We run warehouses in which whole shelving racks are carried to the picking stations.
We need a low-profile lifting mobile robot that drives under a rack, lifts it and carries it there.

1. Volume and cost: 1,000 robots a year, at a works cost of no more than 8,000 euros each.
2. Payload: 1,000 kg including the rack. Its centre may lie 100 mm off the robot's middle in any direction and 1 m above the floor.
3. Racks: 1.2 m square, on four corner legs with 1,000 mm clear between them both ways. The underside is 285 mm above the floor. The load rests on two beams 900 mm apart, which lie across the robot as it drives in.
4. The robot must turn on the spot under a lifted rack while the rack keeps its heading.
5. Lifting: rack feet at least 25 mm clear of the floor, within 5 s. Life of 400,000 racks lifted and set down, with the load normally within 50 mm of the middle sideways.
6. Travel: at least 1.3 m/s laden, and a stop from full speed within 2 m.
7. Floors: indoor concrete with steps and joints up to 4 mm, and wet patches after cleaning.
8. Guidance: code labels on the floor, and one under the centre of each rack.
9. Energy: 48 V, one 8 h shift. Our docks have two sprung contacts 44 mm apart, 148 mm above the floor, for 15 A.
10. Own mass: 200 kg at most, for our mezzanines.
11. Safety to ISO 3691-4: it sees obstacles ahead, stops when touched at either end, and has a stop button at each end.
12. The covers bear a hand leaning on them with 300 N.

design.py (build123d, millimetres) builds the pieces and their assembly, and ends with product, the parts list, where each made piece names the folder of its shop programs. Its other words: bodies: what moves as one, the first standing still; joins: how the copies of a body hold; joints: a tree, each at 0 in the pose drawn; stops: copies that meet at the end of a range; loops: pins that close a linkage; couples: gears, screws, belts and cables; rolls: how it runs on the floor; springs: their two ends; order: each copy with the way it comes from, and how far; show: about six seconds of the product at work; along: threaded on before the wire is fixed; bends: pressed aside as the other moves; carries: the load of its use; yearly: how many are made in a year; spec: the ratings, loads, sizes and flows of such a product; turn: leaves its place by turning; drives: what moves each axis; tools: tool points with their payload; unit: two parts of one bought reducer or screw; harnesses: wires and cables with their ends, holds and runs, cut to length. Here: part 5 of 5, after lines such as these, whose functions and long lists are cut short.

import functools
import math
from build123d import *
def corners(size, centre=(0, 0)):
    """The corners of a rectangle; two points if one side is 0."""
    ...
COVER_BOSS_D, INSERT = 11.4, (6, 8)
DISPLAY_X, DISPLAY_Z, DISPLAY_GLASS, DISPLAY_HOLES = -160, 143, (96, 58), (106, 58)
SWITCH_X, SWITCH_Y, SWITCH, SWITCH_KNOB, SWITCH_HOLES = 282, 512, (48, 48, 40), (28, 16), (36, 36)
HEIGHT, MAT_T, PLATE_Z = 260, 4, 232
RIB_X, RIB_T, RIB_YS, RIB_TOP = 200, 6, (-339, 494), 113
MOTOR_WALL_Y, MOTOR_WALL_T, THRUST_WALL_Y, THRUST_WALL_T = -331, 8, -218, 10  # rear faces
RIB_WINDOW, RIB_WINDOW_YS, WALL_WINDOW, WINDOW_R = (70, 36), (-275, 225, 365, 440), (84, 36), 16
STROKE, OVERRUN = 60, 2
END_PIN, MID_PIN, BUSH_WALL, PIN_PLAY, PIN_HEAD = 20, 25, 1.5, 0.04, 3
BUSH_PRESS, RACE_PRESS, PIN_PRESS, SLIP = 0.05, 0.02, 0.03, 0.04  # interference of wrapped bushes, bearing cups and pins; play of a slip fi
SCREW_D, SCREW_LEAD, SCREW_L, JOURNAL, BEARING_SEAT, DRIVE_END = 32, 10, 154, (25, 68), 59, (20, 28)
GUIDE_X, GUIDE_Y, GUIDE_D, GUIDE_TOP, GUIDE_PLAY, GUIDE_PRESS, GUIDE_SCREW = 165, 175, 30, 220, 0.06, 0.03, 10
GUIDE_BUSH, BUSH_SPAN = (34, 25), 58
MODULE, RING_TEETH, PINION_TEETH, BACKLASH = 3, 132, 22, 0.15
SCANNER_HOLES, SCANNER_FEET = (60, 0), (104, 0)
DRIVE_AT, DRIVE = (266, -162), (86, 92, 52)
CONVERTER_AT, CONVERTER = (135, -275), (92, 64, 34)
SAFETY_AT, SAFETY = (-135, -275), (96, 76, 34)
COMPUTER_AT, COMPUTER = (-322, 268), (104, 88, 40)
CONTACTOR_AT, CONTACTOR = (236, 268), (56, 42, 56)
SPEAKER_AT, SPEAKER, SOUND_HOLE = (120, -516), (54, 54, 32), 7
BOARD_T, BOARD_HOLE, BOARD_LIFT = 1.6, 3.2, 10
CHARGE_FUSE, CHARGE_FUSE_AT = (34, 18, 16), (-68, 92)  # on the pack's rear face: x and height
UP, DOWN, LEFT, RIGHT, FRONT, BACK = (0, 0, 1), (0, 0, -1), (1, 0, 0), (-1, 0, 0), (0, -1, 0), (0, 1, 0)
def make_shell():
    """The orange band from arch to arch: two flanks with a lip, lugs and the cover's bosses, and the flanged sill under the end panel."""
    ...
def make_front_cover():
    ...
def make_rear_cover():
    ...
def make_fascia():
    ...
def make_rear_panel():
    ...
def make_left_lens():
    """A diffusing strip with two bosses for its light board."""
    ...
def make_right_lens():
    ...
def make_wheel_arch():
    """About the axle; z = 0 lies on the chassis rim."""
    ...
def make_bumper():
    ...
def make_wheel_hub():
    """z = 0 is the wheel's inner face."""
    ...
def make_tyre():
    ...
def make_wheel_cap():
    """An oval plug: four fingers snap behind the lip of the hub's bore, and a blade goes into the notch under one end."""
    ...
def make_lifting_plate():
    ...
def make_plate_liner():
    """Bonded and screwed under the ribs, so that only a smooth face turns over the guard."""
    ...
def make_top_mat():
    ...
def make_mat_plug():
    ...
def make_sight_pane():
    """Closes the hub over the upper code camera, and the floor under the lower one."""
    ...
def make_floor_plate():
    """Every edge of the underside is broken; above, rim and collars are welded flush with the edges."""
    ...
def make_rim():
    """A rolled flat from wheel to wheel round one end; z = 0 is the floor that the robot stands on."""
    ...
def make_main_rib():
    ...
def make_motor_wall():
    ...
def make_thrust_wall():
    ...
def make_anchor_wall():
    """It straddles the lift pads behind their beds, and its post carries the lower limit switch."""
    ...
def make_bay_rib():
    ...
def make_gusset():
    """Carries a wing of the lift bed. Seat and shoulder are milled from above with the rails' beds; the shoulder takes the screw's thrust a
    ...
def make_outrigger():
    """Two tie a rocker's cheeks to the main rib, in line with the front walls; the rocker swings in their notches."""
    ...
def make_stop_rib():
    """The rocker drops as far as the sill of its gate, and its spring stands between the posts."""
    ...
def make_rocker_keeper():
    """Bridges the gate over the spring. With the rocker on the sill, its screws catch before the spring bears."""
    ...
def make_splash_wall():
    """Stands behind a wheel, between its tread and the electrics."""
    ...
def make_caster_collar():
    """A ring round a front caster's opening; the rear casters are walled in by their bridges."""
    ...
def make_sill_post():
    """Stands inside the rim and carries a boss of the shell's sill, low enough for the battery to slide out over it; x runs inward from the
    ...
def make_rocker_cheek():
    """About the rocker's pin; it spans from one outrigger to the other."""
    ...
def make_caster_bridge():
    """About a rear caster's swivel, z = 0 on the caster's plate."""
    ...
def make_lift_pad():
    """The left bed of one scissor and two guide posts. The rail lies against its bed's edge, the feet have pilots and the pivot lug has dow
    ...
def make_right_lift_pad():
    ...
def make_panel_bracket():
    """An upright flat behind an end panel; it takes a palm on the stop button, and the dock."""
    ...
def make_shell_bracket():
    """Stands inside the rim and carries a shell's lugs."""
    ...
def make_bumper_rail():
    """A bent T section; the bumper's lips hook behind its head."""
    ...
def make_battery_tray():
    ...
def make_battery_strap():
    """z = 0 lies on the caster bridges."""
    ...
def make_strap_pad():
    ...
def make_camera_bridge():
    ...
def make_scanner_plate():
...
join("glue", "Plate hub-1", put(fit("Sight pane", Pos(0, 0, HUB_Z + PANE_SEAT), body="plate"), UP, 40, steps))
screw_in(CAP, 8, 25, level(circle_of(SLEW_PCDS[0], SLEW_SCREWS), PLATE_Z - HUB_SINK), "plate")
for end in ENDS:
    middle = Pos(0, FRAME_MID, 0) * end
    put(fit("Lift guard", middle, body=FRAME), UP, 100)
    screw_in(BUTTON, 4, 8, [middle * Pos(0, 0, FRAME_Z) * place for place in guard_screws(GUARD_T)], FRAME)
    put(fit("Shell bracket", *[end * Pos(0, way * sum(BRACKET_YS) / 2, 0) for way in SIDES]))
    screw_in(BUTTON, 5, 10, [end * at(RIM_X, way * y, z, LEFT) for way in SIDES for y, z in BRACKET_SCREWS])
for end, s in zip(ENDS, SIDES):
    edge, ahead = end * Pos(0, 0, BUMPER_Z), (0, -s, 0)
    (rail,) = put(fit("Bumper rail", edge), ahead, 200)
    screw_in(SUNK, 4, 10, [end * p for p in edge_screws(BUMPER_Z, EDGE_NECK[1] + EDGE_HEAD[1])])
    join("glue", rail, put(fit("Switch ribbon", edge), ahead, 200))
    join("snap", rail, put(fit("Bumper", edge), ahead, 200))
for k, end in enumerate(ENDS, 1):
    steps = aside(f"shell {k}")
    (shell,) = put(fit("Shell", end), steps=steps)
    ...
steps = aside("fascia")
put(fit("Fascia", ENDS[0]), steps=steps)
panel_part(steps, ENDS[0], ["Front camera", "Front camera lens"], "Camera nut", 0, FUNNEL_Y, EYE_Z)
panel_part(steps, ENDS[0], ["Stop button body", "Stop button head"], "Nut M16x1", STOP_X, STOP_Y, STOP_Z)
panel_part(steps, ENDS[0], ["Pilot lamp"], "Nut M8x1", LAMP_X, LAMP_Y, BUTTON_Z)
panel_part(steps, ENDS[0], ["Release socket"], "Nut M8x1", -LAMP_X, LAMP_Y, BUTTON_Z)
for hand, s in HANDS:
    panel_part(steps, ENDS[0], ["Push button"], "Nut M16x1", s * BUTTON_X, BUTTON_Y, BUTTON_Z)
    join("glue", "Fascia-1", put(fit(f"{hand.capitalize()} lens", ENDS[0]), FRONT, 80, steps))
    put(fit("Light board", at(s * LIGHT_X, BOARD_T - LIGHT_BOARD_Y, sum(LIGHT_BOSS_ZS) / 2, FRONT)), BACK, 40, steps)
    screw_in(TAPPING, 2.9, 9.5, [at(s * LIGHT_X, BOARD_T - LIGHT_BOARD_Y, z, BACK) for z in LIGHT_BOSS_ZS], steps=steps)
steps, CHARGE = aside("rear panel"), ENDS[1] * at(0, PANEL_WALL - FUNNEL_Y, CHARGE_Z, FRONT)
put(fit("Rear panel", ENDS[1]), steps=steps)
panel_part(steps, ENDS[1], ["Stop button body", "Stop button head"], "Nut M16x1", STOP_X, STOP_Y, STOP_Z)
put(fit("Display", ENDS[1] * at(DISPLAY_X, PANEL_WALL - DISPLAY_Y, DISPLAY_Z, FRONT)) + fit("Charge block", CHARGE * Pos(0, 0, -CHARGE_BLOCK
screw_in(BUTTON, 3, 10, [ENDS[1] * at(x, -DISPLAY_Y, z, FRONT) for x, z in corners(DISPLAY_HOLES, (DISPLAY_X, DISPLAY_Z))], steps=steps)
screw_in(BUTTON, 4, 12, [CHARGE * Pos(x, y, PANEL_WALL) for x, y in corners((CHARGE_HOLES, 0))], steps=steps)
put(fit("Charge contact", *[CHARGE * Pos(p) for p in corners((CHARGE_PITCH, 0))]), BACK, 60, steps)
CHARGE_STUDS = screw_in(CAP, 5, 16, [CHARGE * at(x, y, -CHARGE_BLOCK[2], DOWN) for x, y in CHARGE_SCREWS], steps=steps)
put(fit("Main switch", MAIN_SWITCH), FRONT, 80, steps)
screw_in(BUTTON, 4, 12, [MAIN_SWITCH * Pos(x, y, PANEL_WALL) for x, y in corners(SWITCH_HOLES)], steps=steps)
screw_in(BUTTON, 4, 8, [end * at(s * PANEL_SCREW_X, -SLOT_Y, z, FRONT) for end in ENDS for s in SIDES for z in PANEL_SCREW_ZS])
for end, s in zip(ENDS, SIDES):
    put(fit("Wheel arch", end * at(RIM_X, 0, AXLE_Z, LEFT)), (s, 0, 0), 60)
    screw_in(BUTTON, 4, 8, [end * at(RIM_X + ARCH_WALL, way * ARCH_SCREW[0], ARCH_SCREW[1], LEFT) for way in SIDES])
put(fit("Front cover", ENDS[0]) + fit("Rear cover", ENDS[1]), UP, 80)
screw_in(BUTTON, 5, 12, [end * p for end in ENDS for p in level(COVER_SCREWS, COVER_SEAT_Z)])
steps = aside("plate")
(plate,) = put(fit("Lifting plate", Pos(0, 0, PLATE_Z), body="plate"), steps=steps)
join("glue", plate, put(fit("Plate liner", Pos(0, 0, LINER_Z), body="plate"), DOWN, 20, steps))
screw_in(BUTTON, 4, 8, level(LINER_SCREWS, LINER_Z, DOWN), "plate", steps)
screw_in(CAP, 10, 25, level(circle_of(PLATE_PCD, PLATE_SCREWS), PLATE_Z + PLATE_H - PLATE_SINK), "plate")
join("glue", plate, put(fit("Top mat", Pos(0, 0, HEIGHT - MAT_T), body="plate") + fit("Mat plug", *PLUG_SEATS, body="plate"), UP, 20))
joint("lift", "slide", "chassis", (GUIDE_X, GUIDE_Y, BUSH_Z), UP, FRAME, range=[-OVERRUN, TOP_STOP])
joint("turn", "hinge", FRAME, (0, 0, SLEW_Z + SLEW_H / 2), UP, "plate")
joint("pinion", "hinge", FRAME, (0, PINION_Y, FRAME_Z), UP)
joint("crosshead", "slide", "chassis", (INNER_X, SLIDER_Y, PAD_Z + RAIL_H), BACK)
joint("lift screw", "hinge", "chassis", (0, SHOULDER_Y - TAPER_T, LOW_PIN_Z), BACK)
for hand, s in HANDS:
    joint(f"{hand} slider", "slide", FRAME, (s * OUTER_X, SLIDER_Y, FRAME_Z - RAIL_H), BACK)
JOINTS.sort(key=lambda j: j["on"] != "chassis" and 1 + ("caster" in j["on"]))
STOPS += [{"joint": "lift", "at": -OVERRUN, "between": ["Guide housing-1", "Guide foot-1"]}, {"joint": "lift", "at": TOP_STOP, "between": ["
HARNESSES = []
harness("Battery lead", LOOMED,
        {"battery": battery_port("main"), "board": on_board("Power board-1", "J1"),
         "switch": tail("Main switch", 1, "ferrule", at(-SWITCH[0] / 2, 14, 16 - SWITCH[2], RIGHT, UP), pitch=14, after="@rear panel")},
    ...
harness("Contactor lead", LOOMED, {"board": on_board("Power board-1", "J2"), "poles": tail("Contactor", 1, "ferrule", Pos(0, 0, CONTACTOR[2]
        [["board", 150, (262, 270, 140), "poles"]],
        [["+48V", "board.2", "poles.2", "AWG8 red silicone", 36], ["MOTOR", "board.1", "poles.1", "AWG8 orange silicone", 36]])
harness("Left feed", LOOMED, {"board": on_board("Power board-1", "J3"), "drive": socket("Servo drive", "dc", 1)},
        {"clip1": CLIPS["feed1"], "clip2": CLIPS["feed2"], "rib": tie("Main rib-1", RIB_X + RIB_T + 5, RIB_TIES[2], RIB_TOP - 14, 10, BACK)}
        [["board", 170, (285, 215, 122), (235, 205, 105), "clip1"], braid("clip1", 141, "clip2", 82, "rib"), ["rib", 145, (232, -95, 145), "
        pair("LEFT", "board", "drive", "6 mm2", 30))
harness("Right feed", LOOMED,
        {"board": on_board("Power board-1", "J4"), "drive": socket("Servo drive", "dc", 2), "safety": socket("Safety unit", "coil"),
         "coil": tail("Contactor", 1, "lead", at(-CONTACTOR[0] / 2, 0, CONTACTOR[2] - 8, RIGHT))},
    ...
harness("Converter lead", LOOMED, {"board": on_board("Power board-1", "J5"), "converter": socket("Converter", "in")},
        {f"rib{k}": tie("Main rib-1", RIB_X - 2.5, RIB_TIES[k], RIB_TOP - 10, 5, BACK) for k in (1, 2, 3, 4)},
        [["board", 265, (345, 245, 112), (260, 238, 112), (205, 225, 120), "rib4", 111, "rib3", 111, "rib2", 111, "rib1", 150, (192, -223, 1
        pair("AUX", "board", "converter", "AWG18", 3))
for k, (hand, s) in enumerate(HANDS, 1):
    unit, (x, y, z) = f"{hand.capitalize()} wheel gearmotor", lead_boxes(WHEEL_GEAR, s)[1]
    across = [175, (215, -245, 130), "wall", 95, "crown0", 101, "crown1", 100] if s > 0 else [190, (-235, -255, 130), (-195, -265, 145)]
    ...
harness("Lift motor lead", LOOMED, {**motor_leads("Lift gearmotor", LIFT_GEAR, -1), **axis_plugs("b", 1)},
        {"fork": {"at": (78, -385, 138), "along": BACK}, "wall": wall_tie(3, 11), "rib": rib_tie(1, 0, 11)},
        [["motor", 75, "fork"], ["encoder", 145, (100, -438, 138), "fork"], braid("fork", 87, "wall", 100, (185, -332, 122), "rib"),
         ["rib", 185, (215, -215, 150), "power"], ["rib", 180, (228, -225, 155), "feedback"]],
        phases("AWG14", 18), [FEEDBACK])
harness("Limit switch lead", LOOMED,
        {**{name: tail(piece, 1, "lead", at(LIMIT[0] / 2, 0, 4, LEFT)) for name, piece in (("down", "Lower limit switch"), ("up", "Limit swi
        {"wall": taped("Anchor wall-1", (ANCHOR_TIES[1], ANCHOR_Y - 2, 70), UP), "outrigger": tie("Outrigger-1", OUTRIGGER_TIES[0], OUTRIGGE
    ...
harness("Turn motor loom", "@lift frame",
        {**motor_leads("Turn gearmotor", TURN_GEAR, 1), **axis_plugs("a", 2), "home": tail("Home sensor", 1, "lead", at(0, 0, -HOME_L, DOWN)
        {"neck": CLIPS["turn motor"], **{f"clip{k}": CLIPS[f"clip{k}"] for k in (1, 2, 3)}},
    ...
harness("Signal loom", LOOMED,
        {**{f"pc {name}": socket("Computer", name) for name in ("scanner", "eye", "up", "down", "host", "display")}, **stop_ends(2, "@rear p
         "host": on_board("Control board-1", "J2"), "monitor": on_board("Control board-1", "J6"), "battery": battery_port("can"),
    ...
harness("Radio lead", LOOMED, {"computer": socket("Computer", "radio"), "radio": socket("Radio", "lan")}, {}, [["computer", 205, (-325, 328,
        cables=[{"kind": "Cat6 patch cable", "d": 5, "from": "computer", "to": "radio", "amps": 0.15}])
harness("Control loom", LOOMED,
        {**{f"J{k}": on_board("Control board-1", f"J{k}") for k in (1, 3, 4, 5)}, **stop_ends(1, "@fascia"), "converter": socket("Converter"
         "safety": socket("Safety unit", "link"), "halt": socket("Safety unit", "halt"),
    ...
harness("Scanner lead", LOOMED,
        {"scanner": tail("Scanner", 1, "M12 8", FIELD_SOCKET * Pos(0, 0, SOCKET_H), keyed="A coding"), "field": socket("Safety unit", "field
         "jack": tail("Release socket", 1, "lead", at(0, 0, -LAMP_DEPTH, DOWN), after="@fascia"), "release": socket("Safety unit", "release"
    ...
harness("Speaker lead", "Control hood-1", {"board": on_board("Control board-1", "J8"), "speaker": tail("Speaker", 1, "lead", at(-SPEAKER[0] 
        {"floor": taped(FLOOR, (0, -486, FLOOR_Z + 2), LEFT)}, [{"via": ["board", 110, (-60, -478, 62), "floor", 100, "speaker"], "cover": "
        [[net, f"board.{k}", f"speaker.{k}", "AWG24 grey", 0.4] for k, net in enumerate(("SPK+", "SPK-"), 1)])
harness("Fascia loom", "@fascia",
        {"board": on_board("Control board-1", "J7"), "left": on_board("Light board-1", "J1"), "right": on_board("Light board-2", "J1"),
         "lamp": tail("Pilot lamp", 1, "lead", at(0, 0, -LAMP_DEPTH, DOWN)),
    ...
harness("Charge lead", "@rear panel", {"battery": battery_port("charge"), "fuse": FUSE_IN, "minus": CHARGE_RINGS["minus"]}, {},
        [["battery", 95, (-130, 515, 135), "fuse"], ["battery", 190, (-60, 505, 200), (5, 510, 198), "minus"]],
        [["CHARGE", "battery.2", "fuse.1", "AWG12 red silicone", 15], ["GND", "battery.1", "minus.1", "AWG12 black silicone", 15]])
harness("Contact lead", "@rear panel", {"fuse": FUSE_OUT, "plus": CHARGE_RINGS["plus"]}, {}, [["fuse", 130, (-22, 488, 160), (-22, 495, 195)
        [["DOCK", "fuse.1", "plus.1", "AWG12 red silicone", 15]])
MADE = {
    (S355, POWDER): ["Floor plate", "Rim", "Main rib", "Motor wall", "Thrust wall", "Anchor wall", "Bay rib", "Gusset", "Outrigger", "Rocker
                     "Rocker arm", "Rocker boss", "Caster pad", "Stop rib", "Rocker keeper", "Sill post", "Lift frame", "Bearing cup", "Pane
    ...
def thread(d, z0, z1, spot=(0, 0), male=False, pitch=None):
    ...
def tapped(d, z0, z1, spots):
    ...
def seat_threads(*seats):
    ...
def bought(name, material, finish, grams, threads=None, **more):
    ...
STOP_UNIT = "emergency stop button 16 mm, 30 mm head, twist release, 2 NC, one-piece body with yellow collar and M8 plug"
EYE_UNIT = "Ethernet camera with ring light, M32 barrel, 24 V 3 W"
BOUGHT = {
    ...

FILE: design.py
    "Rib edge strip": bought("rubber edge strip for 6 mm plate, cut to 185", "rubber", "black rubber", 5),
    "Wall edge strip": bought("rubber edge strip for 10 mm plate, cut to 213", "rubber", "black rubber", 8),
    "Cover insert": {"bought": f"INSERT M5x{INSERT[1]}"},
    "Board standoff": bought("steel hexagon pillar M3 x 10, stud 4, tapped 7 deep, 5.5 across flats", "steel", "zinc steel", 2, [thread(3, 0, -4, male=True), thread(3, BOARD_LIFT, 3)]),
    "Nut M8x1": bought("thin nut M8 x 1, 11 across flats", "brass", "nickel", 1, [thread(8, 0, -3, pitch=1)]),
    "Nut M16x1": bought("thin nut M16 x 1, 19 across flats", "brass", "nickel", 3, [thread(16, 0, -3, pitch=1)]),
    "Camera nut": bought("thin nut M32 x 1.5, 36 across flats", "brass", "nickel", 12, [thread(32, 0, -4, pitch=1.5)]),
    "Cable clip": bought("hinged cable clamp with a snap latch, for an 11 mm loom, nylon, M4", "pa6", "black plastic", 1, flexible=True),
    "Battery": bought("lithium iron phosphate battery pack 48 V 30 Ah, 45 A (100 A for 10 s), with 60 A main fuse, BMS protection, thermistor, CAN, an on/off input and a switched charge port", "steel", "#2d5fa8 paint", 16000,
                      seat_threads(*CHARGE_FUSE_SCREWS)),
    "Charge fuse": bought("sealed blade fuse holder with AWG12 leads and a 20 A 58 V fuse", "pa6", "black plastic", 25),
    "Main switch": bought("battery isolator main switch 48 V 100 A, panel mounted", "pa6", "black plastic", 150, tapped(4, 0, -10, corners(SWITCH_HOLES))),
    "Release socket": bought("DC panel socket 5.5 x 2.1 with flying leads, M8, 24 V 3 A", "pa6", "black plastic", 5, [thread(8, 0, -14, male=True, pitch=1)]),
    "Contactor": bought("DC contactor 48 V 100 A with mirror contact, coil 24 V 3 W with suppressor", "pa6", "black plastic", 280),
    "Servo drive": bought("dual servo drive 48 V, 2 x 25 A (60 A peak), CAN, BiSS-C, two-channel STO, SS1 input, supply current limit, separately fed brake output, inrush limiter and dump resistor", "aluminium", "aluminium", 620),
    "Converter": bought("DC-DC converter 48 V to 24 V 150 W", "aluminium", "aluminium", 320),
    "Safety unit": bought("two-channel safety controller 24 V 3 W for stop buttons, contact edges and scanner, with instant SS1 outputs, and delayed, monitored outputs for STO, contactor and four 2 A changeover brake relays", "pa6", "yellow plastic", 220),
    "Computer": bought("fanless navigation computer 24 V 20 W with five powered Ethernet ports", "aluminium", "dark grey paint", 520),
    "Radio": bought("Wi-Fi client with two aerials, powered over Ethernet, 24 V 3 W", "aluminium", "light grey paint", 150),
    "Speaker": bought("boxed loudspeaker 8 ohm 5 W, firing through its base", "ABS", "black plastic", 120),
    "Scanner": bought("safety laser scanner, PL d, 3 m protective field, two OSSD outputs, Ethernet, 24 V 4 W", "aluminium", "#0e0e10 plastic", 450, tapped(3, 0, 8, corners(SCANNER_HOLES))),
    "Code camera": bought("code reading camera with ring light, Ethernet, 24 V 5 W", "aluminium", "#111113 paint", 260),
    "Front camera": bought(EYE_UNIT, "aluminium", "#e8d8d4 paint", 110, [thread(32, 0, -24, male=True, pitch=1.5)]),
    "Front camera lens": bought(EYE_UNIT, "glass", "#18141c plastic", 4),
    "Display": bought("USB display 4.3 inch, 5 V 1.5 W", "ABS", "#7fb2f0 plastic", 130, tapped(3, 0, -8, corners(DISPLAY_HOLES))),
    "Stop button body": bought(STOP_UNIT, "pa6", "#f0b445 plastic", 14, [thread(16, 0, -12, male=True, pitch=1)]),
    "Stop button head": bought(STOP_UNIT, "pa6", "red plastic", 6),
    "Push button": bought("sealed piezo push button 16 mm with flying leads, momentary, 24 V 0.2 A", "stainless steel 304", "stainless steel", 16, [thread(16, 0, -15, male=True, pitch=1)]),
    "Pilot lamp": bought("LED pilot lamp 8 mm, 24 V 0.3 W", "brass", "chrome", 5, [thread(8, 0, -14, male=True, pitch=1)]),
    "Limit switch": bought("flat inductive proximity sensor with slotted holes, 4 mm, 24 V", "pa6", "#e0b020 plastic", 20),
    "Lower limit switch": bought("flat inductive proximity sensor with slotted holes, sensing sideways, 2 mm, 24 V", "pa6", "#e0b020 plastic", 20),
    "Home sensor": bought("inductive proximity sensor M8 x 30, 2 mm, 24 V", "stainless steel 304", "stainless steel", 12, [thread(8, 0, -26, male=True, pitch=1)]),
    "Switch ribbon": bought("contact ribbon switch 16 x 4 with 8k2 end resistor and M8 plug, 24 V", "rubber", "yellow rubber", 60)}


def copies(name, piece=None):
    piece = piece or make_screw(*SCREWS[name])
    return [place * piece for place in PLACES[name]]


if __name__ == "__main__":
    assembly = Compound(children=[
        *copies("Floor plate", make_floor_plate()),  # Floor plate
        *copies("Rim", make_rim()),  # Rim
        *copies("Main rib", make_main_rib()),  # Main rib
        *copies("Motor wall", make_motor_wall()),  # Motor wall
        *copies("Thrust wall", make_thrust_wall()),  # Thrust wall
        *copies("Anchor wall", make_anchor_wall()),  # Anchor wall
        *copies("Bay rib", make_bay_rib()),  # Bay rib
        *copies("Gusset", make_gusset()),  # Gusset
        *copies("Outrigger", make_outrigger()),  # Outrigger
        *copies("Rocker cheek", make_rocker_cheek()),  # Rocker cheek
        *copies("Lift pad", make_lift_pad()),  # Lift pad
        *copies("Rocker arm", make_rocker_arm()),  # Rocker arm
        *copies("Rocker boss", make_rocker_boss()),  # Rocker boss
        *copies("Caster pad", make_caster_pad()),  # Caster pad
        *copies("Right lift pad", make_right_lift_pad()),  # Right lift pad
        *copies("Stop rib", make_stop_rib()),  # Stop rib
        *copies("Rocker keeper", make_rocker_keeper()),  # Rocker keeper
        *copies("Rocker spring", make_rocker_spring()),  # Rocker spring
        *copies("Spring seat", make_spring_seat()),  # Spring seat
        *copies("Sill post", make_sill_post()),  # Sill post
        *copies("Splash wall", make_splash_wall()),  # Splash wall
        *copies("Caster collar", make_caster_collar()),  # Caster collar
        *copies("Lift frame", make_lift_frame()),  # Lift frame
        *copies("Bearing cup", make_bearing_cup()),  # Bearing cup
        *copies("Panel bracket", make_panel_bracket()),  # Panel bracket
        *copies("Shell bracket", make_shell_bracket()),  # Shell bracket
        *copies("Caster bridge", make_caster_bridge()),  # Caster bridge
        *copies("Battery strap", make_battery_strap()),  # Battery strap
        *copies("Battery tray", make_battery_tray()),  # Battery tray
        *copies("Lift guard", make_lift_guard()),  # Lift guard
        *copies("Scanner plate", make_scanner_plate()),  # Scanner plate
        *copies("Pivot block", make_pivot_block()),  # Pivot block
        *copies("Pivot lug", make_pivot_lug()),  # Pivot lug
        *copies("Slider fork", make_slider_fork()),  # Slider fork
        *copies("Push bar", make_push_bar()),  # Push bar
        *copies("Thrust housing", make_thrust_housing()),  # Thrust housing
        *copies("Lift bed", make_lift_bed()),  # Lift bed
        *copies("Seal collar", make_seal_collar()),  # Seal collar
        *copies("Screw stop", make_screw_stop()),  # Screw stop
        *copies("Guide foot", make_guide_foot()),  # Guide foot
        *copies("Ring gear", make_ring_gear()),  # Ring gear
        *copies("Rocker pin", make_rocker_pin()),  # Rocker pin
        *copies("End pin", make_end_pin()),  # End pin
        *copies("Middle pin", make_middle_pin()),  # Middle pin
        *copies("Pivot pin", make_pivot_pin()),  # Pivot pin
        *copies("Scissor link", make_scissor_link()),  # Scissor link
        *copies("Outer link", make_outer_link()),  # Outer link
        *copies("Torque tube", make_torque_tube()),  # Torque tube
        *copies("Crosshead", make_crosshead()),  # Crosshead
        *copies("Pinion", make_pinion()),  # Pinion
        *copies("Guide post", make_guide_post()),  # Guide post
        *copies("Sight pane", make_sight_pane()),  # Sight pane
        *copies("Wheel hub", make_wheel_hub()),  # Wheel hub
        *copies("Guide housing", make_guide_housing()),  # Guide housing
        *copies("Plate hub", make_plate_hub()),  # Plate hub
        *copies("Camera bridge", make_camera_bridge()),  # Camera bridge
        *copies("Bumper rail", make_bumper_rail()),  # Bumper rail
        *copies("Lifting plate", make_lifting_plate()),  # Lifting plate
        *copies("Plate liner", make_plate_liner()),  # Plate liner
        *copies("Charge contact", make_charge_contact()),  # Charge contact
        *copies("Charge block", make_charge_block()),  # Charge block
        *copies("Shell", make_shell()),  # Shell
        *copies("Wheel cap", make_wheel_cap()),  # Wheel cap
        *copies("Front cover", make_front_cover()),  # Front cover
        *copies("Rear cover", make_rear_cover()),  # Rear cover
        *copies("Fascia", make_fascia()),  # Fascia
        *copies("Rear panel", make_rear_panel()),  # Rear panel
        *copies("Wheel arch", make_wheel_arch()),  # Wheel arch
        *copies("Left lens", make_left_lens()),  # Left lens
        *copies("Right lens", make_right_lens()),  # Right lens
        *copies("Tyre", make_tyre()),  # Tyre
        *copies("Bumper", make_bumper()),  # Bumper
        *copies("Strap pad", make_strap_pad()),  # Strap pad
        *copies("Top mat", make_top_mat()),  # Top mat
        *copies("Mat plug", make_mat_plug()),  # Mat plug
        *copies("Control board", make_control_board()),  # Control board
        *copies("Power board", make_power_board()),  # Power board
        *copies("Light board", make_light_board()),  # Light board
        *copies("Control hood", make_control_hood()),  # Control hood
        *copies("Power hood", make_power_hood()),  # Power hood
        *copies("Left wheel gearmotor", make_wheel_gearmotor(1)),  # Left wheel gearmotor
        *copies("Right wheel gearmotor", make_wheel_gearmotor(-1)),  # Right wheel gearmotor
        *copies("Wheel output flange", make_wheel_output()),  # Wheel output flange
        *copies("Lift gearmotor", make_lift_gearmotor()),  # Lift gearmotor
        *copies("Lift output shaft", make_lift_output()),  # Lift output shaft
        *copies("Turn gearmotor", make_turn_gearmotor()),  # Turn gearmotor
        *copies("Turn output flange", make_turn_output()),  # Turn output flange
        *copies("Caster plate", make_caster_plate()),  # Caster plate
        *copies("Caster fork", make_caster_fork()),  # Caster fork
        *copies("Caster wheel", make_caster_wheel()),  # Caster wheel

        *copies("Ball screw", make_ball_screw()),  # Ball screw
        *copies("Ball nut", make_ball_nut()),  # Ball nut
        *copies("Profile rail", make_rail()),  # Profile rail
        *copies("Rail carriage", make_carriage()),  # Rail carriage
        *copies("Taper bearing cup", make_taper_roller_bearing_outer_ring()),  # Taper bearing cup
        *copies("Taper bearing cone", make_taper_roller_bearing_inner_ring()),  # Taper bearing cone
        *copies("Slewing outer ring", make_slew_outer()),  # Slewing outer ring
        *copies("Slewing inner ring", make_slew_inner()),  # Slewing inner ring
        *copies("Bearing lock nut", make_lock_nut()),  # Bearing lock nut
        *copies("Shaft seal", make_shaft_seal()),  # Shaft seal
        *copies("Grease nipple", make_grease_nipple()),  # Grease nipple
        *copies("Rocker buffer", make_rocker_buffer()),  # Rocker buffer
        *copies("Coupling", make_coupling()),  # Coupling
        *copies("Coupling key", make_key(6, 20)),  # Coupling key
        *copies("Guide bush", ring(GUIDE_D + GUIDE_PLAY, GUIDE_BUSH[0] + BUSH_PRESS, GUIDE_BUSH[1], 0.5)),  # Guide bush
        *copies("End bush", make_link_bush(END_PIN)),  # End bush
        *copies("Middle bush", make_link_bush(MID_PIN)),  # Middle bush
        *copies("Rocker bush", make_rocker_bush()),  # Rocker bush
        *copies("Circlip 20 mm", make_circlip(END_PIN)),  # Circlip 20 mm
        *copies("Circlip 25 mm", make_circlip(MID_PIN)),  # Circlip 25 mm
        *copies("Dowel pin", make_dowel_pin()),  # Dowel pin
        *copies("Rib edge strip", make_edge_strip(RIB_WINDOW, RIB_T)),  # Rib edge strip
        *copies("Wall edge strip", make_edge_strip(WALL_WINDOW, THRUST_WALL_T)),  # Wall edge strip
        *copies("Cover insert", make_cover_insert()),  # Cover insert
        *copies("Board standoff", make_pillar(3, 5.5, BOARD_LIFT, 4)),  # Board standoff
        *copies("Nut M8x1", make_panel_nut(8, 11, 3)),  # Nut M8x1
        *copies("Nut M16x1", make_panel_nut(16, 19, 3)),  # Nut M16x1
        *copies("Camera nut", make_panel_nut(32, 36, 4)),  # Camera nut
        *copies("Cable clip", make_cable_clip()),  # Cable clip
        *copies("Battery", make_battery()),  # Battery
        *copies("Charge fuse", cased_unit(CHARGE_FUSE)),  # Charge fuse
        *copies("Main switch", make_main_switch()),  # Main switch
        *copies("Contactor", cased_unit(CONTACTOR)),  # Contactor
        *copies("Servo drive", cased_unit(DRIVE, DRIVE_SOCKETS, 9)),  # Servo drive
        *copies("Converter", cased_unit(CONVERTER, CONVERTER_SOCKETS, 10)),  # Converter
        *copies("Safety unit", cased_unit(SAFETY, SAFETY_SOCKETS)),  # Safety unit
        *copies("Computer", cased_unit(COMPUTER, COMPUTER_SOCKETS, 11)),  # Computer
        *copies("Radio", make_radio()),  # Radio
        *copies("Speaker", cased_unit(SPEAKER)),  # Speaker
        *copies("Scanner", make_scanner()),  # Scanner
        *copies("Code camera", make_code_camera()),  # Code camera
        *copies("Front camera", make_front_camera()),  # Front camera
        *copies("Front camera lens", make_camera_lens()),  # Front camera lens
        *copies("Display", make_display()),  # Display
        *copies("Stop button body", make_stop_body()),  # Stop button body
        *copies("Stop button head", make_stop_head()),  # Stop button head
        *copies("Push button", make_push_button()),  # Push button
        *copies("Pilot lamp", make_pilot_lamp()),  # Pilot lamp
        *copies("Limit switch", make_limit_switch()),  # Limit switch
        *copies("Lower limit switch", make_limit_switch()),  # Lower limit switch
        *copies("Release socket", make_release_socket()),  # Release socket
        *copies("Home sensor", make_home_sensor()),  # Home sensor
        *copies("Switch ribbon", make_ribbon()),  # Switch ribbon
        *copies("Countersunk screw M3x10"),  # Countersunk screw M3x10
        *copies("Countersunk screw M4x10"),  # Countersunk screw M4x10
        *copies("Countersunk screw M5x20"),  # Countersunk screw M5x20
        *copies("Countersunk screw M10x25"),  # Countersunk screw M10x25
        *copies("Set screw M6x12"),  # Set screw M6x12
        *copies("Cap screw M3x16"),  # Cap screw M3x16
        *copies("Cap screw M4x8"),  # Cap screw M4x8
        *copies("Cap screw M4x16"),  # Cap screw M4x16
        *copies("Cap screw M5x8"),  # Cap screw M5x8
        *copies("Cap screw M5x14"),  # Cap screw M5x14
        *copies("Cap screw M5x16"),  # Cap screw M5x16
        *copies("Cap screw M5x20"),  # Cap screw M5x20
        *copies("Cap screw M6x14"),  # Cap screw M6x14
        *copies("Cap screw M6x16"),  # Cap screw M6x16
        *copies("Cap screw M6x25"),  # Cap screw M6x25
        *copies("Cap screw M6x30"),  # Cap screw M6x30
        *copies("Cap screw M8x16"),  # Cap screw M8x16
        *copies("Cap screw M8x20"),  # Cap screw M8x20
        *copies("Cap screw M8x25"),  # Cap screw M8x25
        *copies("Cap screw M8x30"),  # Cap screw M8x30
        *copies("Cap screw M10x25"),  # Cap screw M10x25
        *copies("Button screw M3x8"),  # Button screw M3x8
        *copies("Button screw M3x10"),  # Button screw M3x10
        *copies("Button screw M4x8"),  # Button screw M4x8
        *copies("Button screw M4x12"),  # Button screw M4x12
        *copies("Button screw M5x10"),  # Button screw M5x10
        *copies("Button screw M5x12"),  # Button screw M5x12
        *copies("Button screw M6x10"),  # Button screw M6x10
        *copies("Tapping screw 2.9x9.5"),  # Tapping screw 2.9x9.5
    ])

product = {
    "name": "Low-profile lifting mobile robot",
    "yearly": 1000,
    "pieces": {
        **{name: {"folder": name.lower().replace(" ", "_"), "material": material, "finish": finish} for (material, finish), names in MADE.items() for name in names},
        **BOUGHT,
        **{name: {"bought": f"{standard} {name.split()[-1]}"} for name, (standard, *_) in SCREWS.items()}},
    "bodies": BODIES, "joins": JOINS, "joints": JOINTS, "stops": STOPS, "loops": LOOPS, "springs": SPRINGS, "bends": BENDS, "order": ORDER,
    "couples": [{"follows": "pinion", "drive": "turn", "ratio": -RING_TEETH / PINION_TEETH, "between": ["Pinion-1", "Ring gear-1"]},
                {"follows": "lift screw", "drive": "crosshead", "ratio": -360 / SCREW_LEAD, "between": ["Ball screw-1", "Ball nut-1"], "unit": True}],
    # Wheels: 2.39 N m x 20 x 0.92. Lift, folded: 2.39 N m x 32 x 0.92 on the screw gives 40 kN, x tan 25 x 0.9. Turn: 1.27 N m x 240 x 0.88
    # The rated load puts 22 kN on the screw. The drives' current limits hold the peaks of lift and turn to what screw, coupling, stops and reducers bear; downward the lift gets a fifth
    # The lift motor turns the screw, and its force grows as the scissors rise; the least is listed, at the lift
    "drives": [*({"joint": f"{hand} wheel", "by": [f"{hand.capitalize()} wheel gearmotor-1", f"Wheel output flange-{k + 1}"], "rated": 44, "peak": 110, "speed": 960, "brake": True}
                 for k, (hand, _) in enumerate(HANDS)),
               {"joint": "lift", "by": ["Lift gearmotor-1", "Lift output shaft-1"], "rated": 16500, "peak": 17000, "speed": 19, "brake": True},
               {"joint": "turn", "by": ["Turn gearmotor-1", "Turn output flange-1"], "rated": 268, "peak": 400, "speed": 60, "brake": True}],
    "tools": [{"on": "Lifting plate-1", "at": [0, 0, HEIGHT], "payload_kg": 1000}],
    "carries": [{"on": ["Top mat-1"], "newtons": 9810}],
    "rolls": {"along": FRONT, "wheels": WHEELS},
    "harnesses": HARNESSES,
    "spec": {"size": [820, 1150, HEIGHT], "grams": 200000, "volts": 48, "run_hours": 8},
    "show": [{"light": True, "seconds": 0.3}, {"move": {"roll": 400}, "seconds": 1.3}, {"move": {"lift": STROKE}, "seconds": 1.3}, {"move": {"turn": 180}, "seconds": 2},
             {"move": {"roll": 0}, "seconds": 1.3}, {"move": {"lift": 0}, "seconds": 1}]}
